We build small tracked machines for contractors, and those who look after road banks now ask us for a radio-controlled tracked flail mower. It keeps people off slopes where a tractor can't go and a man with a strimmer shouldn't.

1. Volume is 60 a year. Works cost is to stay under 17,000 euros.
2. We are a plate and tube fabricator with a small turning shop. There is no money for press tools or casting patterns, and for one simple plastics mould at most.
3. It cuts at least 1,050 mm in a pass, and never runs a track over uncut grass.
4. It offers two cutting heights or more: one below 50 mm, one above 60 mm.
5. It works across banks of up to 40 degrees and drives straight up and down 25 degrees.
6. It travels at 4.5 km/h or more on the level.
7. The cutting unit lifts at least 300 mm clear of the ground for kerbs and ramps.
8. With the cutting unit down it fits within 2,600 mm long, 1,600 mm wide and 1,150 mm high.
9. Ready to work it weighs no more than 850 kg, and one crane hook can lift it.
10. It runs on the rubber track that we stock: 180 mm wide, 72 mm pitch, 32 links.
11. It burns petrol, and works three hours at full load between fills.
12. The operator stands up to 100 m away. It stops when the radio signal is lost or a button on the machine is pressed, and no single fault may defeat that.
13. It meets wire, twine, stones, dust and rain. Blades and skids are changed on site with hand tools, and the cutting unit uncouples the same way.

## Design

**What the bank asks for**

Three cases size the machine. The first is climbing 25 degrees. I take 7,100 N as the working weight, so the slope takes 7,100 x sin 25 = 3,000 N, and rolling drag of a tenth adds 710 N: 3.7 kN in all. The second is hanging all 7,100 N from one hook. The third is standing across 40 degrees, where the centre of gravity must stay low between wide tracks.

**Tracks as wide as the cut allows**

The cut must cover the tracks, so the two widths are one decision. At the minimum cut of 1,050 mm, 180 mm tracks could stand only 870 mm apart, and the outer roller edges would be 487 mm from the middle. I set the tracks 960 mm apart, which gives 532 mm, and cut 1,165 mm. The blades then reach 12 mm past the 1,140 mm over the tracks on each side. My estimate for the centre of gravity is 360 mm up, so it tips near atan(532 / 360) = 56 degrees.

**Tanks ahead of the engine, not on it**

The engine's cowling reaches 766 mm. An oil tank of 143 mm, a 10 mm mat and fuel tanks of 242 mm on top would come to 1,161 mm, over the limit before any cage. So the engine lies at the rear and the tanks stand ahead of it, over the pumps and the lift. A cage of 30 x 2.5 tube covers both.

The oil tank runs full with 32 litres, and its air stands in a 3.2 litre header on the lid, so a slope doesn't uncover the strainers. Two equal fuel tanks lie across the machine, each only 170 mm from front to back, which limits surge on a climb. One rotational mould makes both, and it is the only mould we pay for.

**One engine, shared by oil**

The rotor takes 38 Nm at 2,800 rpm, or 11.1 kW. Through a pump and a motor of about 0.9 each, that is 14 kW at the engine. An 18 kW air-cooled V-twin leaves about 4 kW for the tracks. A larger engine would feed both at full load, but at more cost and weight. Instead the controller slows the tracks as engine speed sags.

Each track has its own 10 cc piston pump and a 200 cc wheel motor that turns the sprocket directly. Fast motors with planetary gearboxes would also do, but the cost aim rules them out because they aren't needed. The climb asks 3,700 x 0.103 / 2 = 190 Nm a side, and the motor is rated at 400 Nm. Nine teeth of 72 mm pitch at 130 rpm give 5.05 km/h.

**Keeping the track on**

Each side has four rollers. The middle two share a rocker that swings 6 degrees each way over stones. The idler slides against a die spring set to 38 mm x 204 N/mm = 7.8 kN, just above the 7.5 kN that rated pull in reverse puts on it. At the end of its 20 mm recoil the load is 11.8 kN, or 5.9 kN on each bearing, whose static rating is 6.55 kN.

The beam is folded from 5 mm plate. Its front roller stands 50 mm ahead of the front cross member, so a 10 mm S355 doubler carries that roller's moment into the member.

**The head**

Twenty-four pairs of hinged blades stand 47 mm apart on a 101.6 x 5 tube. Their tips run at 0.168 m x 293 rad/s = 49 m/s. A motor in line with the rotor would put its end about 840 mm from the machine's middle. I put the motor above the hood and drive by belts, whose cover ends at 728 mm, so the head mows closer to a fence.

Peak power is 44 Nm x 293 = 12.9 kW. With 5.6 kW a belt and a length factor of 0.86, two belts carry 9.6 kW and three carry 14.4 kW, so there are three.

Rings reach 10 mm into the rotor tube's ends to keep wire off the stubs. Behind the blades a ground roller sets the height. A second hole in its brackets moves the cut from about 37 to 74 mm.

**Lift and coupling**

One 50 mm ram at 140 bar gives 27.5 kN on a lever of at least 127 mm: 3,490 Nm. The head, estimated at 167 kg and centred about 0.95 m ahead of the pivot, asks 1,560 Nm, and the lift frame and clinging wet grass add some 200. At full lift and the lower cut, the roller hangs 374 mm clear. While mowing, 35 bar stays on the ram and takes part of the head's weight off the roller.

Oil alone would hold the raised head above whoever changes blades. So a steel prop, folded from 6 mm plate and 101 mm long, goes over the ram's rod between the barrel and a collar behind the eye, and a bolt under the rod keeps it there. The 1,760 Nm on the lever of 167 mm at full lift make 10.5 kN, or 19 MPa on the 560 mm² of collar that the prop covers. It travels on the tail plate, held by one screw.

Two wedge-nosed tongues on the head find slots in the hitch, and two 20 mm pins lock it. With those pins and two hoses off, the head is free.

**How the pieces are made**

At 60 a year nearly everything is laser-cut plate, folded where needed and welded, with sawn box section and bent tube. That asks for straight folds and flat outlines. Axles, bosses and hubs are turned. The lift's pin holes are reamed in line after welding, through 30 mm openings left in the walls, so welding distortion doesn't misalign them. Soles and scraper are wear steel, and blades are hardened. Engine, pumps, motors, ram, valves, cooler, bearings, belts and track are bought.

**Stopping**

Two relays in series feed every output except the beacon. Each coil runs through its own contact in the stop button and its own in the receiver, so neither of these two relays can keep the machine running if it sticks. Without the relays the pumps centre, the brakes close, the rotor valve opens and the ignition is cut.

**Hoses, assembly and service**

The two rotor hoses hang in a free loop from nose to head, long enough for full lift. Track hoses run inside the tub, and the leads inside tub and cage.

Assembly goes from the ground up: welded chassis, track units, ram and lift frame, power unit, tanks, cage, controls, panels, head. Side doors open to 90 degrees, and the charge filter drops out through a covered hole in the belly. Engine and tanks come out only with the cage off, which is ten bolts plus hoses and leads. I accept that for a stiff, simple cage.

**Check against the brief**

- Cost: not costed; the parts list must be priced against the 17,000 euros before release. Direct track drive, folded plate and a single mould serve it.
- Volume and tooling: met, with no press tools or casting patterns.
- Cut: width met, 1,165 mm. Tracks on cut grass: met straight ahead on the level, with 12 mm to spare each side; open across a bank, where over the 1,200 mm from rotor to rear roller that allows only 0.6 degrees of crabbing, so the drift must be measured and the head widened to suit; missed in bends, where the inner track runs inside the head's path. A wider head would cure only gentle bends, so I ask the buyer whether that strip may be mown on the next pass.
- Cutting heights: met, about 37 and 74 mm.
- Across 40 degrees: to be tested. Tipping has margin on the estimate, but grip and the engine's lubrication at that angle are unproven. The engine's maker must first confirm its oil supply at 40 degrees, or another engine goes in; tracks that grip less than tan 40 = 0.84 need spikes.
- Up 25 degrees: to be tested. The tail clears 32 degrees and the torque is there.
- Down 25 degrees: missed so far, and to be tested only with the head on its roller. With the head fully raised it tips forward at an estimated 28 degrees, so the controller warns from 20 and keeps the head from rising. A head already up stays up, though, so past a set angle the controller must lower it by itself; steeper ramps are then descended tail first.
- Speed: met, 5.05 km/h on the level. It slows when climbing and mowing together.
- Lift: met, 374 mm at the lower cut and more than 340 mm at any setting.
- Size: met, about 2,330 x 1,425 x 1,003 mm with the head down.
- Mass: to be tested on a scale. The budget is 630 kg, but a tally of pieces comes nearer 680 kg dry, or about 730 kg full, 1% over the 7,100 N that I reckon with.
- One hook: to be tested with a proof load. The 40 x 3 tube under the lifting bow sees 3,550 N x 115 mm / 3,003 mm³ = 136 MPa, in S355, but the 20 mm bow, rails, posts and bolts carry the load too and must be worked out before that test, and the machine may not hang level.
- Track: met; the stocked track fits.
- Petrol: met. Running time: to be tested. Two tanks of about 16 litres take only some 15 each, as their necks end 34 mm below their tops. At some 9 l/h, which the engine's data must bear out, that gives 3.3 hours.
- Radio range: met on the receiver's 150 m rating.
- Stop: to be tested. If both contacts in the receiver hung on one stop relay, that relay alone could defeat the stop. So the receiver has two separate stop channels, each watching the signal by itself and dropping one coil through its own relay, at a higher price.
- Wire, twine, stones, dust and rain: to be tested. Rings, shaft seals and guards are there for them.
- Site work: met. Blades and skids are bolted, and the head uncouples at two pins and two hoses. The steel prop on the ram holds the raised head while blades are changed.

**Next**

The model that follows has neither the automatic lowering nor a cure for bends yet. These three points hold up its release, as do the open ones above.

1. Try the receiver with either relay stuck and with either channel hung.
2. Work out the lowering angle, with braking and the time that the head takes to sink, and test it.
3. Get the buyer's answer on bends.

design.py (build123d, millimetres) builds the pieces and their assembly, and ends with product, the parts list, where each made piece names the folder of its shop programs. Its other words: bodies: what moves as one, the first standing still; joins: how the copies of a body hold; joints: a tree, each at 0 in the pose drawn; stops: copies that meet at the end of a range; loops: pins that close a linkage; couples: gears, screws, belts and cables; springs: their two ends; cables: drawn only; order: each copy with the way it comes from, and how far; show: about six seconds of the product at work; yearly: how many are made in a year; spec: the ratings, loads, sizes and flows of such a product; drives: what moves each axis; tools: tool points with their payload. Part 1 of 6:

FILE: design.py
"""Radio-controlled tracked flail mower. x points to the rear, the left side is -y, the tracks stand on z = 0."""

import math

from build123d import *


SIDES = (-1, 1)  # left, right

# ---- Rubber track 180 x 72 x 32. Places in a track unit are (x, z); y runs from the track's middle
GAUGE = 960
TRACK_W, TRACK_BODY, TRACK_LUG, TRACK_CORD, TRACK_LINKS = 180, 20, 15, 10, 32
TRACK_LUG_SHAPE = ((-40, 14), (8, 14), (8, 30), (40, 62), (40, 90), (10, 90), (10, 68), (-18, 40), (-40, 36))
GUIDE_GAP, GUIDE_W, GUIDE_H, TOOTH_POCKET = 24, 14, 22, 40
SPROCKET, SPROCKET_ROOT, SPROCKET_TIP, SPROCKET_T, SPROCKET_TEETH = (456, 140), 93, 108, 20, 9
SPROCKET_PCD, SPROCKET_SCREWS, HUB_PILOT = 100, 6, 70
HUB_D, HUB_BACK, HUB_FLOOR, HUB_FRONT, HUB_CAP_D, HUB_CAP_T = 130, -20, 38, 88, 112, 6
HUB_WELL, CAP_SEAT, CAP_PCD, CAP_THREAD, CAP_SINK = 72, HUB_FRONT - 2 - HUB_CAP_T, 88, 13, 11.2
IDLER, IDLER_D, IDLER_T, IDLER_HUB_D, RECOIL = (-397, 150), 150, 20, 60, 20
ROLLER_D, ROLLER_W, ROLLER_GAP, ROLLER_WAIST, ROLLER_BORE = 120, 104, 56, 38, 30
ROLLER_Z = TRACK_BODY + TRACK_LUG + ROLLER_D / 2
ROLLER_PITCH, ROCKER, ROCKER_SWING, ROCKER_T = 180, (-20, 105), 6, 10
ROCKER_TOP, ROCKER_STOP, ROCKER_STOP_X, ROCKER_BUSH = 24, (40, 10, 10), 70, (23, 30, 1.5)  # the bush: outside, flange, wall
ROCKER_SHIM = (20.1, 28, 0.5)  # DIN 988; the bush's flange runs on it
ROLLER_X = [ROCKER[0] + (k - 1.5) * ROLLER_PITCH for k in range(4)]
AXLE_D, AXLE_COLLAR, BEARING_D, BEARING_W, BEARING_FACE = 20, 25, 47, 14, 46  # bearings 6204
WHEEL_FACE, SEAL_LAND, SEAL_W, SHROUD_D, SHROUD_T = 54, 30, 7, 56, 2  # shaft seals DIN 3760, each behind its spacer's flange
AXLE_THREAD, SPACER_D, SPROCKET_THREAD, HUB_KEY, HUB_KEYWAY = 24, 26, 18, (10, 8, 45), 3.3  # key DIN 6885
BEAM_W, BEAM_T, BEAM_TOP, BEAM_LOW, BEAM_FRONT, BEAM_REAR = 150, 5, 181, 62, -315, 345
BEAM_IN = BEAM_W / 2 - BEAM_T
FOLD_PLAY = 0.5  # a side, for what slides into the folded and coated beam; its long flanges spring in as the axles are bolted
AXLE_HALF = BEAM_IN - FOLD_PLAY
SHIM_T, SHIM_W = 1.5, 22  # between folded pieces that are bolted at both sides; thinner ones, or none, take up their scatter and coat
RIB_X, RIB_T, RIB_H, SLIDE_RAIL = (-200, 0), 12, 18, (380, 16, 25)
FORK_T, FORK_H, FORK_IN, FORK_HOLE, FORK_WEB_T, FORK_WEB = 12, 38, 57, 18, 20, -200  # the web's rear face
GUIDE_STRIP, GUIDE_STRIP_X = (110, 10, 6), -255  # one under and one over each arm of the fork
# The recoil spring holds 7.8 kN as fitted, more than the 7.5 kN of the rated pull in reverse, and 11.8 kN at its stop:
# 5.9 kN on each of the idler's bearings, whose static rating is 6.55 kN
SPRING_D, SPRING_BORE, SPRING_FITTED, SPRING_FREE, SEAT_T = 49, 26, 262, 300, 8  # die spring JIS B5012
STOP_SLEEVE_D, STOP_SLEEVE_WALL, STOP_SLEEVE_L = 25, 4, SPRING_FITTED - RECOIL
BULKHEAD_X, BULKHEAD_T, TENSION_ROD, ROD_THREAD = 312, 16, 360, 24
ADJUSTER_D, PLUNGER_D, ADJUSTER_L, PLUNGER_L, ADJUSTER_RANGE, GREASE_AT = 40, 28, 193, 130, (-10, 30), 17  # tighter, and slack to change the track
SEAT_X, ADJUSTER_X = FORK_WEB + SPRING_FITTED + SEAT_T, BULKHEAD_X - BULKHEAD_T / 2
DRIVE_PLATE_T, DRIVE_PILOT, DRIVE_PCD, DRIVE_SHAFT = 12, 82.5, 106.4, 32  # SAE A four-bolt face
DRIVE_FACE = BEAM_W / 2 + DRIVE_PLATE_T
BEAM_DOUBLER_T, BEAM_DOUBLER_REAR, BEAM_DOUBLER_R, SEAM_LAND = 10, -135, 8, 7  # on the front of the beam's inner wall
BEAM_DOUBLER_FACE = BEAM_W / 2 + BEAM_DOUBLER_T
MOTOR_BAY, MOTOR_BRACE = (132, 300, 140), (10, 50)  # the tub's opening for a track motor, and the bar behind both motors

# ---- Chassis
CROSS, CROSS_X, REAR_CROSS_X = (80, 60, 4), (-200, 160), 345
TUB_T, TUB_BOTTOM, TUB_TOP, TUB_HALF, TUB_FLANGE, TUB_FRONT, TUB_REAR = 4, 164, 332, 335, 385, -240, 732
FLOOR = TUB_BOTTOM + TUB_T
LUG_RIB_H = 40  # the lugs run on as ribs over both cross members
GUSSET_X, GUSSET_T, GUSSET_H, GUSSET_BOLTS = (-203, 221), 6, 90, 20  # at the side frames' posts, where the lifting bow's load comes down
SILL_BOLT_X, SILL_BOLT_Y = (*[x + s * GUSSET_BOLTS for x in GUSSET_X for s in SIDES], 640), 362
RAM_NOTCH = (160, 50)  # in the tub's floor, for the ram's barrel
REAMER_WAY, PIVOT_RIB_H = 30, 66  # drill and reamer reach both of the lift's axes from outside the welded chassis
BELLY_AT, BELLY_HOLE, BELLY_COVER, BELLY_BOLTS = (56, -106), 100, (120, 3), 96  # the charge filter drops out here

# ---- Cage
CAGE_D, CAGE_WALL, CAGE_BEND = 30, 2.5, 60
RAIL_Y, RAIL_Z, RAIL_KNEE, MID_TUBE_X, NOSE_Z, HOOP_X = 170, 925, -170, -135, 730, 752
TAIL_SLOPE, TAIL_KNEE_X, TAIL_FOOT = 35, 988, (975, 400)
HOOP_KNEE_Z, HOOP_FOOT, FRONT_FOOT_Z = 385, (365, 262), 310
STAY_D, STAY_WALL, STAY_X, FILTER_Y = 16, 2, -72, 20
FILTER_OUT, FUEL_COCK_Y, FUEL_COCK_OUT, FUEL_COCK_TOP = 28, 112, 35, 12  # the cock is on the stay beyond the filter
MID_TUBE_D, MID_TUBE_WALL, BOW_D, BOW_BEND, BOW_HALF, BOW_H = 40, 3, 20, 35, 55, 48
SILL_T, SILL_IN, SILL_OUT, SILL_LOW, SILL_SKIRT = 4, 340, 432, 292, (600, 255)
TAIL_PLATE_T, TAIL_BOX_T, TAIL_BOX_TOP, TAIL_BOX_REAR = 5, 3, 478, 1004
TAIL_RISE, TAIL_FLOOR_L, TAIL_SQUARE = 33, 295, 8  # the floor rises above the tub's 32 degrees of departure; its ends are cut square up past the folds
TAIL_BOX_IN = RAIL_Y + CAGE_D / 2
TAIL_WALL_H, TAIL_WALL_LIP, TAIL_WALL_BOLT, CLINCH_HOLE = 140, 60, (75, 46), 8.7  # it comes off for the battery; its bolt: up the edge, and ahead of it
TANK_RAIL_T, TANK_RAIL_LOW, TANK_RAIL_REAR, POST_BRACKET_X = 6, 845, 165, 138
TANK_RAIL_IN, TANK_STRIP, STRIP_BOLT_X = RAIL_Y - 1, (4, 20), (-215, 147)  # along the inside of each rail's lower edge

# ---- The leaning sides. Places are (u, v): u is x, v runs up the slope from the foot line
SIDE_FOOT, SIDE_LEAN, PANEL_T, FRAME_T, DOOR_YAW = (430, 340), 20, 1.5, 6, 4
LEG_FOOT_U, LEG_RAKE = -273, 20
WAIST, WAIST_SLOPE, SCREW_OFF = (-320, 162), 6.5, 23
SEAM_U, SEAM_RAKE, SEAM_GAP, PANEL_TOP, DOOR_REAR = 261, 12.5, 7, 630, 732
WINDOW = ((124, PANEL_TOP), (157, 457), (-246, 409), (-255, 550))
GAUGE_AT, GAUGE_D, METER_AT, METER_HOLE, METER_SCREWS = (-182, 301), 63, (-26, 319), (45, 37), 58
KNOBS, KNOB_TURNS, DOOR_SWING = ((618, 302), (706, 527)), 14, 90
HINGE_FROM, HINGE_L, HINGE_RIVET = 125, 170, (11, 68)
DOOR_STAY_AT, DOOR_STAY_T, DOOR_STAY_R, DOOR_STAY_HOOK, DOOR_STAY_FOOT, DOOR_TAB = 324, 4, (48, 64), (26, 14), 200, (310, 330, 43)
PERFORATION_D, PERFORATION_PITCH, PERFORATION_ROW = 8, 14, 12
COWL_T, COWL_HALF, COWL_FRONT, COWL_LOW, COWL_DROP, COWL_L = 2, 140, 775, 520, 32, 235
COWL_MOUNT_S, COWL_MOUNT_Y, TAB_T = (85, 228), 120, 4  # along the tail's slope from the hoop
COWL_MOUNT_H = COWL_DROP - TAB_T / 2

# ---- Tanks
# The oil tank holds 32 litres and runs full, so that no slope uncovers a strainer; the oil's level and the air stand in the header on its lid
OIL_T, OIL_FRONT, OIL_REAR, OIL_HALF, OIL_LOW, OIL_TOP = 3, -240, 215, 268, 480, 620
OIL_MIDDLE, OIL_END_Y, LID_Z, LID_LIP = ((OIL_FRONT + OIL_REAR) / 2, (OIL_LOW + OIL_T + OIL_TOP) / 2), OIL_HALF - 2 * OIL_T, OIL_TOP + OIL_T, (18, 5, 8)
HEADER_X, HEADER_SIZE, HEADER_T, HEADER_HOLE = 185, (66, 290, 200), 2, 40
HATCH_X, HATCH, HATCH_RIM, HATCH_FRAME_T, HATCH_GASKET_T, HATCH_COVER_T = 130, (150, 80), 18, 8, 2, 4  # one on each side of the baffle
HATCH_FACE = HATCH_FRAME_T + 0.8 * HATCH_GASKET_T  # the gasket is squeezed by a fifth
HATCH_BOLTS = [(a * (HATCH[0] + HATCH_RIM) / 2, b * (HATCH[1] + HATCH_RIM) / 2) for a in (-1, 0, 1) for b in (-1, 0, 1) if a or b]
BEARER_X, BEARER_W, BEARER_T, BEARER_BOLT_Z, BEARER_BOLT_X, BEARER_GUSSET_T = (-145, 110), 70, 5, 295, 22, 4
BEARER_HALF, WELD_NUT = TUB_HALF - TUB_T - SHIM_T, (19, 8)  # across flats, height
SOCKET_D, SOCKET_H, SOCKET_THREAD, RETURN_AT = 45, 18, 33, (180, -190)  # M33 x 2
CHARGE_AT, CASE_DRAIN_AT, COCK_AT, BAFFLE_X, STRAINER_L = (-65, -170), (180, 140), (-210, -200), 20, 90
SUCTION_AT, SUCTION_THREAD, SUCTION_SOCKET, SUCTION_BORE, SUCTION_L, SUCTION_BEND = (-160, 525), 59.6, (70, 24), 32, 150, (36, 42)  # (y, z) on the front; G 2, DN32
BOSS_D, BOSS_H, TAIL_H, TANK_STOP = 20, 20, 24, (6, 100, 40)
MAT_T, TANK_PAD, TANK_PLAY, CLAMP_PAD_T, CLAMP_PLAY = 10, (12, 90, 22), 8.5, 6, 4  # closed-cell nitrile foam takes up the fuel tanks' scatter and swelling
FUEL_X, FUEL_T, FUEL_Z = (-160, 53), 4, LID_Z + MAT_T
FUEL_W, FUEL_L, FUEL_SEAM, FUEL_SHOULDER, FUEL_H = 170, 522, 112, 172, 242
FUEL_NECK, FUEL_NECK_D, FUEL_NECK_H, FUEL_HOLE, PICKUP_D = (35, -215), 48, 36, 44, 20
FUEL_BEAD = (5, 1.5)  # across each tank's top: width and height
PICKUP_STEM, PICKUP_NIPPLE, SINKER_D, SINKER_Y, SINKER_HOSE = 14, 32, 18, 205, 7  # the sinker passes the pickup's hole
VENT_X = -300  # the filter that both tanks breathe through, under the nose
CLAMP_X, CLAMP_Y, CLAMP_T, SLEEVE_D, SLEEVE_WALL, FUEL_DRAFT = sum(FUEL_X) / 2, 206, 2, 14, 2.5, 2
CLAMP_SIZE, CLAMP_Z, TIE_ROD = (88, 40, 11), FUEL_Z + FUEL_SHOULDER + CLAMP_PLAY, 200
TIE_SLEEVE_L = CLAMP_Z - LID_Z - BOSS_H

# ---- Power unit
PTO_X, CRANK_H, ENGINE_SHAFT, ENGINE_BOLTS = 340, 135, 25.4, ((375, 110), (495, 110))
MOUNT_D, MOUNT_H, MOUNT_X, MOUNT_Y, ENGINE_PLATE_T = 70, 70, (255, 600), 235, 8
CRANK_Z = FLOOR + MOUNT_H + ENGINE_PLATE_T + CRANK_H
BELL_L, BELL_PCD, PUMP_PILOT, PUMP_BOLTS, PUMP_L, GEAR_PUMP_L = 125, 165, 82.55, 106.4, 210, 150  # SAE A two-bolt faces
INLET, FUEL_PUMP = (75, -12, 85), (225, -205, 215)  # the gear pump's inlet elbow, and the engine's fuel pump on its left
SILENCER, SILENCER_D, SILENCER_HALF = (-46, 144), 90, 140  # (x, z) from the crankshaft's shoulder
PIPE_D, PIPE_WALL, PIPE_BOLTS, GASKET_T, PIPE_OUT, PIPE_DROP, PIPE_STAY_T, PIPE_STAY_W = 32, 2, 60, 1.5, 155, 79, 2, 30
DIPSTICK, DIPSTICK_L = ((14, 95, 45), (0, 0.42, 0.91)), 215
VALVE_PORTS, VALVE_TAPS, VALVE_COILS, COIL_H, NIPPLE_H = ((-25, 26), (-42, -16)), (-60, -30, 0, 30, 60), ((-60, 20), (-30, 50), (0, 20), (30, 50), (60, 20)), 62, 15
VALVE_AT, VALVE_SIZE, VALVE_BOLTS, VALVE_SINK, ELBOW_RISE = (150, 570), (70, 160, 100), (130, 70), 14, 30  # (y, z) on the oil tank's front
ADAPTER_H, SWIVEL_H, SWIVEL_L = 10, 32, 62
COOLER_Z, COOLER_SIZE, COOLER_BOLTS = 648, (125, 270, 256), (240, 220)
FAN_D, COOLER_PORT = 230, (118, 95)
GRILLE_SLOT, GRILLE_WEB, GRILLE_RINGS, GRILLE_SPOKES = 6, 3, 8, 10  # ISO 13857 asks 10 behind a slot of 6; the blades are 14 behind
BATTERY_AT, BATTERY_SIZE, STRAP_T, STRAP_BOLT_Y = 195, (165, 197, 170), 3, 128  # so far up the tail's floor
BATTERY_STOP, BATTERY_STRAP_W, STRAP_BEND, TERMINALS = (6, 120, 12), 30, 5.5, (55, 75, 10)

# ---- Controls
BOX_X, BOX_Z, BOX_SIZE, BOX_LID, BOX_WALL, BOX_SCREWS, BOX_FEET = 405, 833, (190, 250, 95), 20, 3, (168, 228), (80, 170)
SHELF_T, STOP_Y, GLAND_Y, GLAND_Z, GLAND_THREAD, BOX_THREAD = 2, 85, (-96, -70, -44, -18, 8, 34), 53, 8, 11
BOARD_SIZE, BOARD_T, BOARD_Y, BOARD_Z, BOARD_HOLES = (140, 160), 1.6, -35, 17, (130, 150)
PLUGS = {**{name: (42, y - BOARD_Y) for name, y in zip(("J6", "J2", "J1", "J4", "J3", "J5"), GLAND_Y)}, "J7": (-12, 69), "J8": (-42, 69)}
RECEIVER_Y, RECEIVER_SCREWS = 82, 126
BEACON, BEACON_PLATE_T, BEACON_PCD, BEACON_WELL = (682, 110, 910), 3, 56, 4
GROMMET_HOLE, GROMMET_BORE, GROMMET_D, GROMMET_LIP = 12, 8, 16, 2
ISOLATOR = (925, -150)

# ---- Lift. Places on the lift frame are (x, z) from its pivot
LIFT_Z, LIFT_RANGE = 325, (-9.9, 26.9)  # the range is the ram's stroke
ARM, ARM_Y, ARM_L, BOSS_OD = (50, 40, 4), 260, 650, 50
TIE, TIE_X = (60, 40, 4), (-568, -435)
TIE_STRAP_T = 3  # the ties' tops lap over the arms
PIN_D, BUSH_D, BUSH_L, LUG_T, LUG_GAP, EYE_W = 25, 28, 25, 10, 64, 30  # the pins' holes and the bushes' seats are reamed in line after welding
WELD_PLAY = 2  # a side, between a boss and its lugs
RAM_BASE, RAM_EYE, RAM_CLOSED, RAM_STROKE = (-110, 199), (-445, -48), 320, 100  # the base in the machine's x and z
RAM_PORTS = (62, 201)
RAM_COLLAR = (50, 8)  # diameter and width, behind the rod's eye; the prop bears on it
PROP_T, PROP_HALF, PROP_DEPTH, PROP_L, PROP_BOLT, PROP_AT = 6, 22, 54, 101, (43, 25), (-265, 300)  # it travels at this (y, z) on the tail plate
LINK_NECK, PIN_HEAD, PIN_HOLE, PIN_FLAT, PIN_STOP, EYE_SPACER_D = 58, (32, 6), 5.5, 13, (8, 24, 6), 35
PIN_SHIM = (25.1, 35, 2)  # DIN 988, under each spring pin; a thinner one, or none, where the welded lugs come out wide
PULLER_THREAD = (10, 16)  # in the head of each short pin, which is drawn out by it
LINK_REAR, LINK_THREAD, LINK_PITCH, PITCH_RANGE = (-440, 58), 24, 3, 4

# ---- Flail head. Places are (x, z) from the rotor's axis
ROTOR_AT = (-950, 245)
HOOD_T, HEAD_IN, END_T = 4, 616, 6
HEAD_OUT = HEAD_IN + END_T
HOOD = ((-248, -18), (-248, 65), (-107, 189), (122, 189), (268, -15), (318, -15), (326, -55))
END_LOW, ROTOR_SLOT, DOUBLER, DOUBLER_T = -140, 46, (100, 63, 74), 6
WRAP_D, WRAP_WALL, WRAP_L, DISC_IN = 86, 3, 32, 15  # the ring reaches 10 into the rotor's tube
CORNER_HOLES = ((-138, 386), (48, 386))  # at the top of the tall end plate
END_RIB_X, END_RIB = 24, (45, 195)  # beside the motor: its foot on the hood, and its height
HITCH_BEAM, HITCH_BEAM_X, HITCH_BEAM_HALF = (60, 80, 3), 110, 466
HITCH_T, HITCH_HALF, HITCH_TOP, HITCH_LOW, HITCH_LUG_T, HITCH_LUG_Y = 4, 455, 262, 6, 8, (216, 328)
HITCH_PIN = (-ARM_L - ROTOR_AT[0], LIFT_Z - ROTOR_AT[1])
HITCH_TUBE, HITCH_TUBE_Z = (60, 40, 4), 188  # carries the top link's pull to the outer lugs and their lock pins
HITCH_END, HITCH_END_SLOT = (288, 55), ((160, 218), (167, 206), 18)  # the rear corner of the hitch's end plates, and the slot in each
PIVOT_BOSS_L, NOSE_BOSS_L = LUG_GAP - 2 * WELD_PLAY, HITCH_LUG_Y[1] - HITCH_LUG_Y[0] - HITCH_LUG_T - 2 * WELD_PLAY
R_CLIP_D = 4  # wire diameter
R_CLIP_L = 78  # length overall
R_CLIP_PIN = 20  # diameter of the pin that the drawn clip sits on
R_CLIP_AT = 31.5
LINK_FRONT, LOCK_PIN, LOCK_PIN_D, TONGUE_Y, TONGUE_W = (176, 250), (212, 147), R_CLIP_PIN, 343, 48
TONGUE_T, TONGUE_NOSE, TONGUE_TIP, TONGUE_RIB = 20, (20, 44), 4, (-78, 152, 18)  # the nose's start and end; the rib's ends and depth
EYE_AT, EYE_D, EYE_HOLE = (50, 130), 46, 26  # (x, y) on the hood's top
ROTOR_D, ROTOR_WALL, ROTOR_HALF, DISC_T, STUB_D, JOURNAL_D, PULLEY_BORE = 101.6, 5, 600, 20, 42, 35, 25
FLAILS, FLAIL_PITCH, FLAIL_R, FLAIL_LUG_T, FLAIL_GAP = 24, 47, 78, 8, 13  # the end blades pass 21 inside the roller brackets
BUSH_PLAY = 0.7  # of a blade bush between its lugs, 0.5 once they are coated
FLAIL_TURN, FLAIL_SET, SET_TURN = 120, 6, 90  # three rows; each set of six is turned on, so that neither a force nor a couple is left
BLADE_T, BLADE_W, BLADE_SHANK, BLADE_WING, BLADE_ANGLE, BLADE_BUSH, BLADE_BEVEL, BLADE_LAND = 5, 40, 52, 54, 45, 17, 30, 1
FLAIL_HOLE, STUB_THREAD, PULLEY_KEY, PULLEY_KEY_SEAT = 12.3, 20, (8, 7, 28), 4  # key DIN 6885
UNIT_BOLTS, UNIT_H = 92, 44.4  # flanged bearing UCF207
ROTOR_PLAY, ROLLER_PLAY = 2, 0.5  # along the shafts, for the scatter of the welded hood
UNIT_Y = HEAD_OUT + DOUBLER_T
MOTOR_PORTS, MOTOR_FLANGE, MOTOR_L = (-8, 46, -125), 114, 165
MOTOR_AT, MOTOR_BOLTS, MOTOR_NOSE = (-53, 314), (90, 60), 56
BELT_SLACK, BELT_TAKE_UP, JACK_LUG, JACK_ALONG, JACK_OUT, JACK_L = 20, 10, (10, 30, 30), 262, 18, 50  # the motor's travel in and out
PULLEY_D, PULLEY_W, PULLEY_Y = 125, 35, 676  # datum diameter, width at the hub, and the hub's inner face
BELTS, BELT_PITCH, GROOVE_EDGE, PULLEY_RECESS_D = 3, 15, 10, 88  # grooves SPA to ISO 4183
PULLEY_RIM_W = (BELTS - 1) * BELT_PITCH + 2 * GROOVE_EDGE
PULLEY_GROOVES = [PULLEY_W / 2 + (k - (BELTS - 1) / 2) * BELT_PITCH for k in range(BELTS)]  # from the hub's inner face
BELT_COVER = ((-92, 0), (-92, 60), (-20, 108), (40, 108), (350, 90), (398, 40), (398, 0))  # along and across the belts
BELT_COVER_T, BELT_COVER_H, COVER_POSTS, POST_D, POST_THREAD = 2, 104, (115, 205), 18, 18
GROUND_ROLLER, GROUND_D, GROUND_WALL, GROUND_HALF = (246, -165), 101.6, 3.6, 601  # bearings 6205
ROLLER_BEARING, ROLLER_HUB_L, ROLLER_HUB_BORE, ROLLER_STUB_D, ROLLER_STUB_THREAD = (25, 52, 15), 36, 42, 35, 22
HUB_FACE, ROLLER_SEAT, SHIELD_D, SHIELD_T = GROUND_HALF - 6, 24, 91, 6  # the bearing's seat is so deep
BRACKET_T, BRACKET_BOLTS, BRACKET_STEP, SCRAPER = 10, ((131, -85), (211, -80)), 15, (30, 6)
BRACKET_SINK = 27  # the front screw lies inside the blades' circle, so its head is sunk; ISO 10642 M12
BRACKET_SHIM = 2.5  # one washer a bolt; none or two where the welded hood comes out narrow or wide
BRACKET_IN = HEAD_IN - BRACKET_SHIM - BRACKET_T
SKID_T, SKID_BOLTS, SOLE_W, SOLE_T = 5, ((-99, -123), (53, -123)), 35, 6
SOLE = ((-300, -135), (-190, -179), (55, -179), (118, -146))  # its upper face
STRAP = ((-155, 0), (-108, 0), (-66, 65), (66, 65), (108, 0), (155, 0))  # x, and out from the end plate
STRAP_Z, STRAP_W, STRAP_BOLT_X, GUARD_T = -13, 30, 138, 4
APRON_T, APRON_HALF, APRON_FRONT, APRON_Z, APRON_BOLT_Y, APRON_BOLT_Z = 3, 598, -365, -15, (-540, -180, 180, 540), 12
BAR, BAR_X, BAR_Y, BAR_Z, BAR_END, BAR_BENDS, BAR_BOLT_Y = (6, 25), -116, 680, -47, 490, (15, 85), (510, 570)
FLAP_ROD, FLAP_ROD_D, FLAPS, FLAP_PITCH, FLAP_T, FLAP_L = (-335, -45), 10, 12, 98, 2, 120
FLAP_ROD_L, ROD_PIN_D, ROD_PIN_Y = 2 * APRON_HALF + 20, 4, APRON_HALF + 2.5

# ---- Standard fasteners by thread: across flats, head height, nut height, pitch, clearance hole
METRIC = {3: (5.5, 2, 2.4, 0.5, 3.4), 4: (7, 2.8, 3.2, 0.7, 4.5), 5: (8, 3.5, 4.7, 0.8, 5.5), 6: (10, 4, 5.2, 1, 6.6), 8: (13, 5.3, 6.8, 1.25, 9),
          10: (16, 6.4, 8.4, 1.5, 11), 12: (18, 7.5, 10.8, 1.75, 13), 16: (24, 10, 14.8, 2, 17.5)}
BEARING_PRESS, PRESS, SLIP = 0.015, 0.03, 0.05  # on diameter; the bearing seats are M7
X, Y, Z = Vector(1, 0, 0), Vector(0, 1, 0), Vector(0, 0, 1)
UP, DOWN = (Align.CENTER, Align.CENTER, Align.MIN), (Align.CENTER, Align.CENTER, Align.MAX)


def sin(degrees):
    return math.sin(math.radians(degrees))


def cos(degrees):
    return math.cos(math.radians(degrees))


def tan(degrees):
    return math.tan(math.radians(degrees))


def at(point, axis=Z, across=None):
    """The place whose z runs along axis, and whose x along across."""
    return Plane(origin=point, x_dir=across or (Y if abs(Vector(axis).normalized().X) > 0.999 else X - Vector(axis) * Vector(axis).X / Vector(axis).length ** 2), z_dir=axis).location


def xz(point, y=0):
    return Vector(point[0], y, point[1])


def corners(width, depth):
    return [(a * width / 2, b * depth / 2) for a in SIDES for b in SIDES]


def ring_of(diameter, count, start=0):
    return [(diameter / 2 * cos(start + 360 * k / count), diameter / 2 * sin(start + 360 * k / count)) for k in range(count)]


def leg_u(v, behind=0):
    """The front hoop's leg in the side's plane, or a line so far behind it."""
    return LEG_FOOT_U - v * tan(LEG_RAKE) + behind / cos(LEG_RAKE)


def waist_v(u, above=0):
    """The line between guard and panels."""
    return WAIST[1] + (u - WAIST[0]) * tan(WAIST_SLOPE) + above


def seam(along, behind=0):
    """A point on the door's hinge line, so far up from the waist, or beside it."""
    return (SEAM_U - along * sin(SEAM_RAKE) + behind * cos(SEAM_RAKE), waist_v(SEAM_U) + along * cos(SEAM_RAKE) + behind * sin(SEAM_RAKE))


def side_plane(s, depth=0):
    """(u, v) of one side, so far inside the panels' outer face. Its z points to the left on both sides."""
    return at((0, s * SIDE_FOOT[0], SIDE_FOOT[1]), (0, -cos(SIDE_LEAN), -s * sin(SIDE_LEAN))) * Pos(0, 0, s * depth)


def hinge_place(s):
    return side_plane(s) * Pos(seam(0)) * Rot(0, 0, SEAM_RAKE)


def door_plane(s, depth=0):
    """The same for a door, whose rear edge stands further out."""
    return hinge_place(s) * Rot(0, s * DOOR_YAW, 0) * hinge_place(s).inverse() * side_plane(s, depth)


def on_side(s, point, depth=0, plane=side_plane, way=1):
    """The place of a screw there: its z points out of the machine, or into it."""
    return plane(s, depth) * at((*point, 0), -s * way * Z)


def front_hoop_path():
    def leg(s, z):
        v = (z - SIDE_FOOT[1] + (PANEL_T + FRAME_T / 2) * sin(SIDE_LEAN)) / cos(SIDE_LEAN)
        return (side_plane(s, PANEL_T + FRAME_T / 2) * Pos(leg_u(v), v)).position
    return [leg(-1, FRONT_FOOT_Z), leg(-1, NOSE_Z), leg(1, NOSE_Z), leg(1, FRONT_FOOT_Z)]


def hoop_leg(z):
    """The rear hoop's right leg lies in the middle of the door's jamb."""
    jamb = Plane(door_plane(1, PANEL_T + FRAME_T / 2))
    return Vector(HOOP_X, jamb.origin.Y - ((HOOP_X - jamb.origin.X) * jamb.z_dir.X + (z - jamb.origin.Z) * jamb.z_dir.Z) / jamb.z_dir.Y, z)


def rear_hoop_path():
    right = [hoop_leg(RAIL_Z), hoop_leg(HOOP_KNEE_Z), Vector(HOOP_X, *HOOP_FOOT)]
    return [Vector(p.X, -p.Y, p.Z) for p in right[::-1]] + right


def top_rail_path():
    return [Vector(front_hoop_path()[1].X, 0, NOSE_Z), Vector(RAIL_KNEE, 0, RAIL_Z), Vector(HOOP_X, 0, RAIL_Z)]


def tail_rail_path():
    return [Vector(HOOP_X, 0, RAIL_Z), Vector(TAIL_KNEE_X, 0, RAIL_Z - (TAIL_KNEE_X - HOOP_X) * tan(TAIL_SLOPE)), xz(TAIL_FOOT)]


def guard_bar_path():
    front = APRON_FRONT - BAR[0] / 2
    return [Vector(BAR_X, HEAD_OUT, 0), Vector(BAR_X, BAR_Y, 0), Vector(front, BAR_Y, 0), Vector(front, BAR_END, 0)]


def tail_pipe_path():
    return [Vector(0, 0, 0), Vector(0, PIPE_OUT, 0), Vector(250, PIPE_OUT, -PIPE_DROP), Vector(425, PIPE_OUT, -PIPE_DROP)]


def on_slope(z, off=0):
    """A point on the hood's rear slope, or so far off it."""
    return (HOOD[3][0] + (HOOD[3][1] - z) / tan(HOOD_SLOPE) + off / sin(HOOD_SLOPE), z)


HOOD_SLOPE = math.degrees(math.atan2(HOOD[3][1] - HOOD[4][1], HOOD[4][0] - HOOD[3][0]))
BELT_LEAN = math.degrees(math.atan2(MOTOR_AT[1], MOTOR_AT[0]))
COPE_BACK = 5  # a notched tube ends so far short of the other's axis
PANEL_SCREWS = [(leg_u(385, 32), 385), (-195, waist_v(-195, SCREW_OFF)), (226, waist_v(226, SCREW_OFF)), (150, 602)]
GUARD_SCREWS = [(u, waist_v(u, -SCREW_OFF)) for u in (-195, 226, 638)]
GUARD_FOOT_SCREWS = [(-195, 20), (212, 20), (610, 20), (212, 119), (712, 84)]
HINGE_RIVETS = [HINGE_FROM + HINGE_L / 2 + way * HINGE_RIVET[1] for way in SIDES]
COWL_SLOPE = Pos(HOOP_X, 0, RAIL_Z) * Rot(0, TAIL_SLOPE, 0)
TAIL_FLOOR = Pos(TUB_REAR + TAIL_PLATE_T + TAIL_SQUARE * sin(TAIL_RISE), 0, FLOOR) * Rot(0, -TAIL_RISE, 0)  # under its front edge
BATTERY = TAIL_FLOOR * Pos(BATTERY_AT, 0, TAIL_BOX_T)
TONGUE_HEIGHT = (LOCK_PIN[0] - on_slope(LOCK_PIN[1])[0]) * sin(HOOD_SLOPE)
LINK_ENDS = xz(LINK_REAR) + Z * LIFT_Z, xz(LINK_FRONT) + xz(ROTOR_AT)
LINK_L = (LINK_ENDS[1] - LINK_ENDS[0]).length
RAM_ENDS = xz(RAM_BASE), xz(RAM_EYE) + Z * LIFT_Z
RAM_OUT = (RAM_ENDS[1] - RAM_ENDS[0]).length - RAM_CLOSED


# ======== Sketches and features that several pieces share

def outline(*points):
    """A face from its corners; a third number rounds that corner."""
    with BuildSketch() as face:
        Polygon(*[p[:2] for p in points], align=None)
        for p in points:
            if len(p) > 2 and p[2]:
                fillet(face.vertices().sort_by_distance((*p[:2], 0))[0], p[2])
    return face.sketch


def both_ways(*half):
    """The corners of an outline that is symmetric about its second axis."""
    return [*half, *[(-p[0], *p[1:]) for p in half[::-1]]]


def folded(t, radius, *points):
    """The section of a folded sheet: the metal lies left of the line through points, with that inside radius at each fold."""
    ways = [(Vector(b) - Vector(a)).normalized() for a, b in zip(points, points[1:])]
    near, far = [], []
    for p, a, b in zip(points, [ways[0], *ways], [*ways, ways[-1]]):
        turn = a.cross(b).Z
        q = Vector(p) + Z.cross(a + b) * t / (1 + a.dot(b))
        near.append((*p, 0 if abs(turn) < 1e-9 else radius + t * (turn > 0)))
        far.append((q.X, q.Y, 0 if abs(turn) < 1e-9 else radius + t * (turn < 0)))
    return outline(*near, *far[::-1])


def flange(a, b, t, angle, *shape):
    """Bends a flange down from the edge a to b of a sheet that lies under z = 0. shape: its far corners, along the edge and out from it."""
    a, edge = Vector(a), Vector(b) - Vector(a)
    hinge = Axis(a - Z * 2 * t, edge)
    with BuildSketch(Plane(a, edge, edge.cross(Z))) as root:
        Rectangle(edge.length, t, align=(Align.MIN, Align.MAX))
    revolve(root.sketch, hinge, angle)
    up = Z.rotate(Axis((0, 0, 0), edge), angle)
    with BuildSketch(Plane(hinge.position + up * 2 * t, edge, -up)) as leaf:
        add(outline((0, 0), (edge.length, 0), *[(along * edge.length, *rest) for along, *rest in shape]))
    extrude(leaf.sketch, t, dir=-up)


def holes(d, *points):
    """Round holes in the sketch at hand."""
    with Locations(*points):
        Circle(d / 2, mode=Mode.SUBTRACT)


def clear(thread):
    return METRIC[thread][4]


def bore(d, depth, *places):
    """Holes that run down the -z of their places."""
    with Locations(*places):
        Cylinder(d / 2, depth, align=DOWN, mode=Mode.SUBTRACT)


def boss(d, height, *places):
    with Locations(*places):
        Cylinder(d / 2, height, align=UP)


def tapped(d, depth, *places):
    """Blind tapped holes: the thread, and the tap drill's hole three pitches beyond it."""
    bore(d, depth, *places)
    bore(round(d - METRIC[d][3] + 0.01, 1), depth + 3 * METRIC[d][3], *places)


def spun(*profile):
    """Revolves a profile of (radius, z) about z."""
    with BuildSketch(Plane.XZ) as section:
        add(outline(*profile))
    revolve(section.sketch, Axis.Z)


def both_ends(*half):
    """A profile that is the same above and below z = 0."""
    return [*half, *[(p[0], -p[1], *p[2:]) for p in half[::-1]]]


def box_section(width, height, wall):
    with BuildSketch() as section:
        RectangleRounded(width, height, 2 * wall)
        RectangleRounded(width - 2 * wall, height - 2 * wall, wall, mode=Mode.SUBTRACT)
    return section.sketch


def bent_tube(points, d, wall, radius):
    with BuildLine() as path:
        FilletPolyline(*points, radius=radius)
    with BuildSketch(Plane(points[0], z_dir=points[1] - points[0])) as section:
        Circle(d / 2)
        Circle(d / 2 - wall, mode=Mode.SUBTRACT)
    sweep(section.sketch, path.wire())


def cut_back(points, start, end):
    """A tube's path, shortened at its ends."""
    return [points[0] + (points[1] - points[0]).normalized() * start, *points[1:-1], points[-1] + (points[-2] - points[-1]).normalized() * end]


def notch(d, point, axis):
    """The fish mouth where a tube meets another."""
    with Locations(at(point, axis)):
        Cylinder(d / 2, 3 * d, mode=Mode.SUBTRACT)


def keyway(width, length, floor, *places):
    """A round-ended keyway along z, its floor so far out along x."""
    for place in places:
        with BuildSketch(Plane(place * at((floor, 0, 0), X, Z))) as slot:
            SlotOverall(length, width)
        extrude(slot.sketch, width, mode=Mode.SUBTRACT)


# ======== Standard parts

def hexagon(flats, height):
    with BuildSketch() as section:
        RegularPolygon(flats / 2, 6, major_radius=False)
    extrude(section.sketch, height)
    edge = flats * (1 / math.sqrt(3) - 0.5) + 0.1
    with BuildSketch(Plane.XZ) as crown:
        add(outline((flats / 2 - 0.1, height), (flats / 2 + edge, height - 0.6 * edge), (flats, height)))
    revolve(crown.sketch, Axis.Z, mode=Mode.SUBTRACT)


def shank(d, length):
    spun((0, 0), (d / 2, 0), (d / 2, 0.6 - length), (d / 2 - 0.6, -length), (0, -length))


def socket(flats, top, depth):
    with BuildSketch(Plane.XY.offset(top)) as section:
        RegularPolygon(flats / 2, 6, major_radius=False)
    extrude(section.sketch, -depth, mode=Mode.SUBTRACT)


def make_bolt(d, length):
    with BuildPart() as bolt:
        hexagon(*METRIC[d][:2])
        shank(d, length)
    return bolt.part


def make_cap_screw(d, length):
    head = METRIC[d][0] / 2
    with BuildPart() as screw:
        spun((0, 0), (head, 0), (head, 0.9 * d), (head - 0.1 * d, d), (0, d))
        shank(d, length)
        socket(d - 2, d, 0.55 * d)
    return screw.part


def make_button_screw(d, length):
    with BuildPart() as screw:
        spun((0, 0), (0.875 * d, 0), (0.875 * d, 0.15 * d), (0.68 * d, 0.38 * d), (0.42 * d, 0.55 * d), (0, 0.55 * d))
        shank(d, length)
        socket(round(0.63 * d), 0.55 * d, 0.35 * d)
    return screw.part


def make_pan_screw(d, length):
    head, height = {3: (5.6, 2.4), 4: (8, 3.1)}[d]
    with BuildPart() as screw:
        spun((0, 0), (head / 2, 0), (head / 2, height, height / 2), (0, height))
        shank(d, length)
        with Locations((0, 0, height)), PolarLocations(0, 2, angular_range=180):
            Box(d, 0.8, height, mode=Mode.SUBTRACT)
    return screw.part


def make_sunk_screw(d, length):
    with BuildPart() as screw:
        spun((0, 0), (1.12 * d, 0), (d / 2, -0.62 * d), (0, -0.62 * d))
        shank(d, length)
        socket(round(0.63 * d), 0, 0.38 * d)
    return screw.part


def make_grub_screw(d, length):
    with BuildPart() as screw:
        shank(d, length)
        socket(d / 2, 0, 3)
    return screw.part


def make_rod(d, length):
    with BuildPart() as rod:
        shank(d, length)
    return rod.part


def make_nut(d, locking=False):
    flats, _, height = METRIC[d][:3]
    with BuildPart() as nut:
        hexagon(flats, height)
        if locking:
            top = height + max(0.3 * d, 1.6)
            spun((0, height), (0.47 * flats, height), (0.4 * flats, top), (0, top))
        Cylinder(d / 2, 4 * d, mode=Mode.SUBTRACT)
    return nut.part


def make_clinch_nut():
    with BuildPart() as nut:
        spun((3, -0.9), (CLINCH_HOLE / 2, -0.9), (CLINCH_HOLE / 2, 0), (5.5, 0), (5.5, 4), (3, 4))
    return nut.part


def make_ring(inside, outside, height):
    """A washer, a bush or a ring of a bearing."""
    with BuildPart() as ring:
        with BuildSketch():
            Circle(outside / 2)
            Circle(inside / 2, mode=Mode.SUBTRACT)
        extrude(amount=height)
    return ring.part


def make_key(width, height, length):
    """DIN 6885 A, along z, its underside on x = 0."""
    with BuildPart() as key:
        with BuildSketch(Plane(at((0, 0, 0), X, Z))):
            SlotOverall(length, width)
        extrude(amount=height)
    return key.part


def make_rivet(d, grip):
    with BuildPart() as rivet:
        spun((0, 2.4), (2, 1.9), (3.5, 0), (d / 2, 0), (d / 2, -grip), (3.5, -grip), (2, -grip - 1.9), (0, -grip - 2.4))
    return rivet.part


def make_rubber_mount(d, height, thread, depth):
    with BuildPart() as mount:
        spun((0, 0), (d / 2, 0), (d / 2, 3), (0.45 * d, height / 2, d / 2), (d / 2, height - 3), (d / 2, height), (0, height))
        bore(thread, depth, at((0, 0, height)), at((0, 0, 0), -Z))
    return mount.part


def make_elbow(thread, size):
    """A screw-in elbow with the hose's swivel nut and crimped sleeve, which point along x."""
    with BuildPart() as elbow:
        hexagon(size, 0.3 * size)
        shank(thread, 12)
        boss(0.8 * size, 1.15 * size, Pos())
        fillet(elbow.edges().group_by(Axis.Z)[-1], 0.25 * size)
        with BuildSketch(Plane.YZ.offset(0.75 * size)):
            with Locations((0, 0.72 * size)):
                RegularPolygon(size / 2, 6, major_radius=False)
        extrude(amount=0.6 * size)
        boss(0.6 * size, 1.5 * size, at((0, 0, 0.72 * size), X))
        boss(0.95 * size, 1.3 * size, at((1.5 * size, 0, 0.72 * size), X))
    return elbow.part


def make_hose_adapter():
    with BuildPart() as adapter:
        hexagon(27, ADAPTER_H - 2)
        shank(22, 12)
        boss(22, ADAPTER_H + 10, Pos())
    return adapter.part


def make_swivel_elbow():
    """Only its nut turns as it goes on; the crimped sleeve points along x."""
    with BuildPart() as elbow:
        hexagon(27, 16)
        with BuildLine() as path:
            FilletPolyline((0, 0, 12), (0, 0, SWIVEL_H), (SWIVEL_L, 0, SWIVEL_H), radius=15)
        with BuildSketch(Plane.XY.offset(12)):
            Circle(8)
        sweep(path=path.wire())
        boss(26, 36, at((SWIVEL_L, 0, SWIVEL_H), -X))
        bore(22, 11, at((0, 0, 0), -Z))
    return elbow.part


# ======== Track units

def track_loop(off):
    """The outline round sprocket, idler and end rollers, so far outside the track's running face."""
    wheels = [(Vector(SPROCKET), SPROCKET_ROOT), (Vector(IDLER), IDLER_D / 2), (Vector(ROLLER_X[0], ROLLER_Z), ROLLER_D / 2),
              (Vector(ROLLER_X[3], ROLLER_Z), ROLLER_D / 2)]
    outs = []
    for (a, r), (b, q) in zip(wheels, wheels[1:] + wheels[:1]):
        way, lean = (b - a).normalized(), (r - q) / (b - a).length
        outs.append(way * lean + way.cross(Z) * math.sqrt(1 - lean**2))
    edges = []
    for k, (centre, r) in enumerate(wheels):
        after, q = wheels[(k + 1) % 4]
        middle = (outs[k - 1] + outs[k]).normalized()
        edges.append(Edge.make_three_point_arc(*[centre + out * (r + off) for out in (outs[k - 1], middle, outs[k])]))
        edges.append(Edge.make_line(centre + outs[k] * (r + off), after + outs[k] * (q + off)))
    return Wire(edges)


def make_track():
    cord = track_loop(TRACK_CORD)
    start = cord.param_at_point((SPROCKET[0] + SPROCKET_ROOT + TRACK_CORD, SPROCKET[1], 0))

    def links(shift):
        """Planes on the running face, a pitch apart, their z pointing out."""
        spots = [(start + (k + shift) / TRACK_LINKS) % 1 for k in range(TRACK_LINKS)]
        return [Plane(xz(tuple(cord @ t)), -xz(tuple(cord % t)), xz(tuple((cord % t).cross(Z)))).offset(-TRACK_CORD) for t in spots]

    with BuildPart() as track:
        with BuildSketch(*[plane.offset(4) for plane in links(0.35)]):
            add(outline(*[(u, -v) for u, v in TRACK_LUG_SHAPE]))
        with BuildSketch(*[plane.offset(4) for plane in links(0.65)]):
            add(outline(*[(-u, v) for u, v in TRACK_LUG_SHAPE]))
        extrude(amount=TRACK_BODY + TRACK_LUG)
        with BuildSketch(Plane.XZ):
            add(Face(track_loop(TRACK_BODY + TRACK_LUG)))
        extrude(amount=TRACK_W, both=True, mode=Mode.INTERSECT)
        with BuildSketch(Plane.XZ):
            add(Face(track_loop(TRACK_BODY), [track_loop(0)]))
        extrude(amount=TRACK_W / 2, both=True)
        with BuildSketch(*[Plane(plane.origin + Y * s * (GUIDE_GAP + GUIDE_W) / 2, plane.x_dir, plane.x_dir.cross(plane.z_dir))
                           for plane in links(0.5) for s in SIDES]):
            add(outline(*both_ways((14, 4), (7, -GUIDE_H))))  # the guide teeth of the steel links
        extrude(amount=GUIDE_W / 2, both=True)
        with Locations(*links(0)):
            Box(TOOTH_POCKET, GUIDE_GAP - 1, 2 * TRACK_BODY + 6, mode=Mode.SUBTRACT)
    return track.part


def make_track_beam():
    with BuildPart() as beam:
        with BuildSketch(Plane.YZ):
            add(folded(BEAM_T, BEAM_T, (BEAM_W / 2, 0), (BEAM_W / 2, BEAM_TOP), (-BEAM_W / 2, BEAM_TOP), (-BEAM_W / 2, 0)))
        extrude(amount=2 * BEAM_REAR, both=True)
        with BuildSketch(Plane.XZ):
            add(outline((BEAM_FRONT, 200), (BEAM_FRONT, 140), (BEAM_FRONT - 14, 48, 25), (-265, 48, 30), (-238, BEAM_LOW, 30),
                        (BEAM_REAR, BEAM_LOW, 6), (BEAM_REAR, 200)))
            holes(clear(12), (ROLLER_X[0], ROLLER_Z), (ROLLER_X[3], ROLLER_Z), ROCKER)
            for x in ROLLER_X[1:3]:  # the heads of the rocker's screws come up these slots and swing in them
                SlotCenterPoint((x, BEAM_LOW), (x, ROCKER[1]), 24, mode=Mode.SUBTRACT)
        extrude(amount=BEAM_W, both=True, mode=Mode.INTERSECT)
        with BuildSketch(Plane.XY.offset(BEAM_TOP)):
            with Locations((BEAM_FRONT, 0)):
                SlotOverall(90, IDLER_T + 8)  # room for the idler's travel
            with Locations((ADJUSTER_X - GREASE_AT, 0)):
                Circle(11)  # for the grease valve and its socket
        extrude(amount=-BEAM_T, mode=Mode.SUBTRACT)
    return beam.part

def make_beam_rib():
    with BuildPart() as rib:
        with BuildSketch(Plane.YZ):
            add(outline(*both_ways((BEAM_IN - 2, 0), (BEAM_IN - 2, 10, 6), (30, RIB_H, 10))))
        extrude(amount=RIB_T / 2, both=True)
    return rib.part


def make_slide_rail():
    length, width, height = SLIDE_RAIL  # carries the track's upper run
    with BuildPart() as rail:
        with BuildSketch(Plane.XZ):
            Rectangle(length, height, align=(Align.CENTER, Align.MIN))
            holes(REAMER_WAY, (RAM_BASE[0] - sum(RIB_X) / 2, RAM_BASE[1] - BEAM_TOP - RIB_H))
        extrude(amount=width / 2, both=True)
    return rail.part


def make_guide_strip():
    with BuildPart() as strip:
        Box(*GUIDE_STRIP, align=DOWN)
    return strip.part


def make_rocker_stop():
    with BuildPart() as stop:
        Box(*ROCKER_STOP, align=UP)
    return stop.part


def make_bulkhead():
    top = BEAM_TOP - BEAM_T - IDLER[1]
    with BuildPart() as plate:
        with BuildSketch(Plane.YZ):
            add(outline(*both_ways((BEAM_IN, -20), (BEAM_IN, top - 7), (BEAM_IN - 7, top))))
            holes(clear(16), (0, 0))
        extrude(amount=BULKHEAD_T / 2, both=True)
    return plate.part


def make_drive_plate():
    with BuildPart() as plate:
        with BuildSketch(Plane.XZ):
            add(outline((-188, -66, 8), (78, -72, 60), (78, 72, 60), (-60, 72, 30), (-120, 26, 30), (-188, 26, 8)))
            holes(DRIVE_PILOT + 0.3, (0, 0))
            holes(clear(12), *ring_of(DRIVE_PCD, 4, 45))
        extrude(amount=DRIVE_PLATE_T / 2, both=True)
    return plate.part


def make_beam_doubler():
    """Carries the front roller's load to the front cross member. It is welded all round, and the roller's inner bolt clamps it to the beam."""
    front, low, top = BEAM_FRONT + SEAM_LAND, BEAM_LOW + SEAM_LAND, TUB_BOTTOM + SEAM_LAND
    with BuildPart() as plate:
        with BuildSketch(Plane.XZ):
            with Locations((front, low)):
                RectangleRounded(BEAM_DOUBLER_REAR - front, top - low, BEAM_DOUBLER_R, align=Align.MIN)
            holes(clear(12), (ROLLER_X[0], ROLLER_Z))
        extrude(amount=BEAM_DOUBLER_T / 2, both=True)
    return plate.part


def make_cross_member(inset=BEAM_W / 2):
    with BuildPart() as tube:
        with BuildSketch(Plane.XZ):
            add(box_section(*CROSS))
        extrude(amount=GAUGE / 2 - inset, both=True)
    return tube.part


def make_front_cross_member():
    return make_cross_member(BEAM_DOUBLER_FACE)


def make_rear_cross_member():
    return make_cross_member(DRIVE_FACE)


def make_motor_brace():
    """Ties the tails of the two drive plates to each other and to the tub, so that each plate is held before and behind its motor."""
    thickness, height = MOTOR_BRACE
    with BuildPart() as brace:
        Box(thickness, GAUGE - 2 * DRIVE_FACE, height, align=DOWN)
    return brace.part


def bearing_seats():
    """The bore of a roller or idler, from its middle out to the mouth of the seat for a bearing and its seal."""
    seat, floor = (BEARING_D - BEARING_PRESS) / 2, BEARING_FACE - BEARING_W
    return [(ROLLER_BORE / 2, floor), (seat, floor), (seat, WHEEL_FACE - 0.7), (seat + 0.4, WHEEL_FACE)]


def make_track_roller():
    r, face, inner = ROLLER_D / 2, ROLLER_W / 2, ROLLER_GAP / 2
    with BuildPart() as roller:
        spun(*both_ends(*bearing_seats(), (IDLER_HUB_D / 2, WHEEL_FACE), (IDLER_HUB_D / 2 + 2, face), (r - 2, face), (r, face - 2), (r, inner),
                        (ROLLER_WAIST / 2, inner)))
    return roller.part


def make_idler_hub():
    with BuildPart() as hub:
        spun(*both_ends(*bearing_seats(), (IDLER_HUB_D / 2 - 1, WHEEL_FACE), (IDLER_HUB_D / 2, WHEEL_FACE - 1)))
    return hub.part


def make_idler_disc():
    with BuildPart() as disc:
        with BuildSketch():
            Circle(IDLER_D / 2)
            holes(IDLER_HUB_D + 0.3, (0, 0))
        extrude(amount=IDLER_T / 2, both=True)
    return disc.part


def make_axle(half=AXLE_HALF):
    r, floor = (AXLE_D - 0.02) / 2, BEARING_FACE - BEARING_W
    with BuildPart() as axle:
        spun(*both_ends((0, half), (r - 1, half), (r, half - 1), (r, floor), (AXLE_COLLAR / 2, floor)))
        tapped(12, AXLE_THREAD, at((0, 0, half)), at((0, 0, -half), -Z))
    return axle.part


def make_short_axle():
    return make_axle(FORK_IN)


def make_axle_spacer(end=AXLE_HALF):
    """z counts from the bearing. The seal runs on its land, and its flange shrouds the seal with a gap of 1 to the hub."""
    r, land, rim, length = AXLE_D / 2 + 0.02, SEAL_LAND / 2, SHROUD_D / 2, end - BEARING_FACE
    back = FORK_IN - BEARING_FACE
    tail = [(land, back), (land, length)] if length > back else []
    with BuildPart() as spacer:
        spun((r, 0.5), (r + 0.5, 0), (SPACER_D / 2, 0), (land, 2.5), (land, back - SHROUD_T), (rim, back - SHROUD_T), (rim, back), *tail,
             (r + 0.5, length), (r, length - 0.5))
    return spacer.part


def make_short_spacer():
    return make_axle_spacer(FORK_IN)


def make_wheel_seal():
    return make_roller_seal(SEAL_LAND, BEARING_D)


def make_rocker_plate():
    """At each end of its swing, one of the two upper edges lies flat against a stop."""
    half, drop, ridge = ROLLER_PITCH / 2, ROLLER_Z - ROCKER[1], ROCKER_TOP / cos(ROCKER_SWING)
    end = half + 20
    shoulder = ridge - end * tan(ROCKER_SWING)
    with BuildPart() as plate:
        with BuildSketch(Plane.XZ):
            add(outline((-end, shoulder, 18), *both_ways((-end, drop - 20, 18)), (end, shoulder, 18), (0, ridge, 60)))
            holes(clear(12), (-half, drop), (half, drop))
            holes(ROCKER_BUSH[0], (0, 0))
        extrude(amount=ROCKER_T / 2, both=True)
    return plate.part


def make_rocker_bush():
    """Its flange lies on z = 0 and takes the rocker's side thrust."""
    outside, rim, wall = ROCKER_BUSH
    with BuildPart() as bush:
        spun((AXLE_D / 2 + 0.01, -ROCKER_T), (outside / 2 + PRESS, -ROCKER_T), (outside / 2 + PRESS, 0), (rim / 2, 0), (rim / 2, wall),
             (AXLE_D / 2 + 0.01, wall, 1.2))
    return bush.part


def make_fork_arm():
    web = FORK_WEB - IDLER[0]
    with BuildPart() as arm:
        with BuildSketch(Plane.XZ):
            add(outline((-20, -FORK_H / 2, 16), (web + 5, -FORK_H / 2, 3), (web + 5, FORK_H / 2, 3), (-20, FORK_H / 2, 16)))
            holes(clear(12), (0, 0))
        extrude(amount=FORK_T / 2, both=True)
    return arm.part


def make_fork_web():
    with BuildPart() as web:
        with BuildSketch(Plane.YZ):
            add(outline(*both_ways(*both_ends((SPRING_D / 2 + 2, -SPRING_D / 2), (SPRING_D / 2 + 8, -FORK_H / 2), (FORK_IN, -FORK_H / 2)))))
            holes(FORK_HOLE, (0, 0))
        extrude(amount=-FORK_WEB_T)
    return web.part


def make_spring_seat():
    """Tapped M16: it also locks the tension rod in the plunger."""
    return make_ring(16, SPRING_D, SEAT_T)


def make_stop_sleeve():
    """Guides the recoil spring and stops the fork. The weld to its seat lies in the chamfer and is dressed flush."""
    r, wall = STOP_SLEEVE_D / 2, STOP_SLEEVE_WALL
    with BuildPart() as sleeve:
        spun((r - wall, 0), (r - 2.5, 0), (r, 2.5), (r, STOP_SLEEVE_L), (r - wall, STOP_SLEEVE_L))
    return sleeve.part


def make_recoil_spring():
    return make_ring(SPRING_BORE, SPRING_D, SPRING_FITTED)


def make_adjuster_barrel():
    """z points forward from the bulkhead. Grease behind the plunger pushes it out."""
    tail = ADJUSTER_X - SEAT_X - PLUNGER_L
    with BuildPart() as barrel:
        spun((0, 0), (ADJUSTER_D / 2, 0), (ADJUSTER_D / 2, ADJUSTER_L - 1), (ADJUSTER_D / 2 - 1, ADJUSTER_L), (0, ADJUSTER_L))
        shank(16, BULKHEAD_T + 24)
        bore(PLUNGER_D + 0.1, ADJUSTER_L - tail, (0, 0, ADJUSTER_L))
        bore(PLUNGER_D + 4, ADJUSTER_RANGE[1] - ADJUSTER_RANGE[0] + 12, (0, 0, tail + 12 - ADJUSTER_RANGE[0]))
        with Locations(grease_port()):
            Box(18, 18, 2, align=UP, mode=Mode.SUBTRACT)
        bore(10, 12, grease_port())
    return barrel.part


def grease_port():
    return at((ADJUSTER_D / 2 - 2, 0, GREASE_AT), X)


def make_adjuster_plunger():
    """z points to the rear from the spring's seat."""
    r = PLUNGER_D / 2
    with BuildPart() as plunger:
        spun((0, 0), (r + 4, 0), (r + 4, 8), (r, 8), (r, PLUNGER_L - 12), (r + 1.9, PLUNGER_L - 12), (r + 1.9, PLUNGER_L), (0, PLUNGER_L))
        bore(16, ROD_THREAD + 4, at((0, 0, 0), -Z))
    return plunger.part


def make_grease_valve():
    """The nipple points along x; a turn back lets the grease out."""
    with BuildPart() as valve:
        hexagon(14, 30)
        shank(10, 10)
        with Locations(at((0, 0, 24), X)):
            Cylinder(2.5, 13, align=UP)
        boss(6.5, 3, at((11, 0, 24), X))
    return valve.part
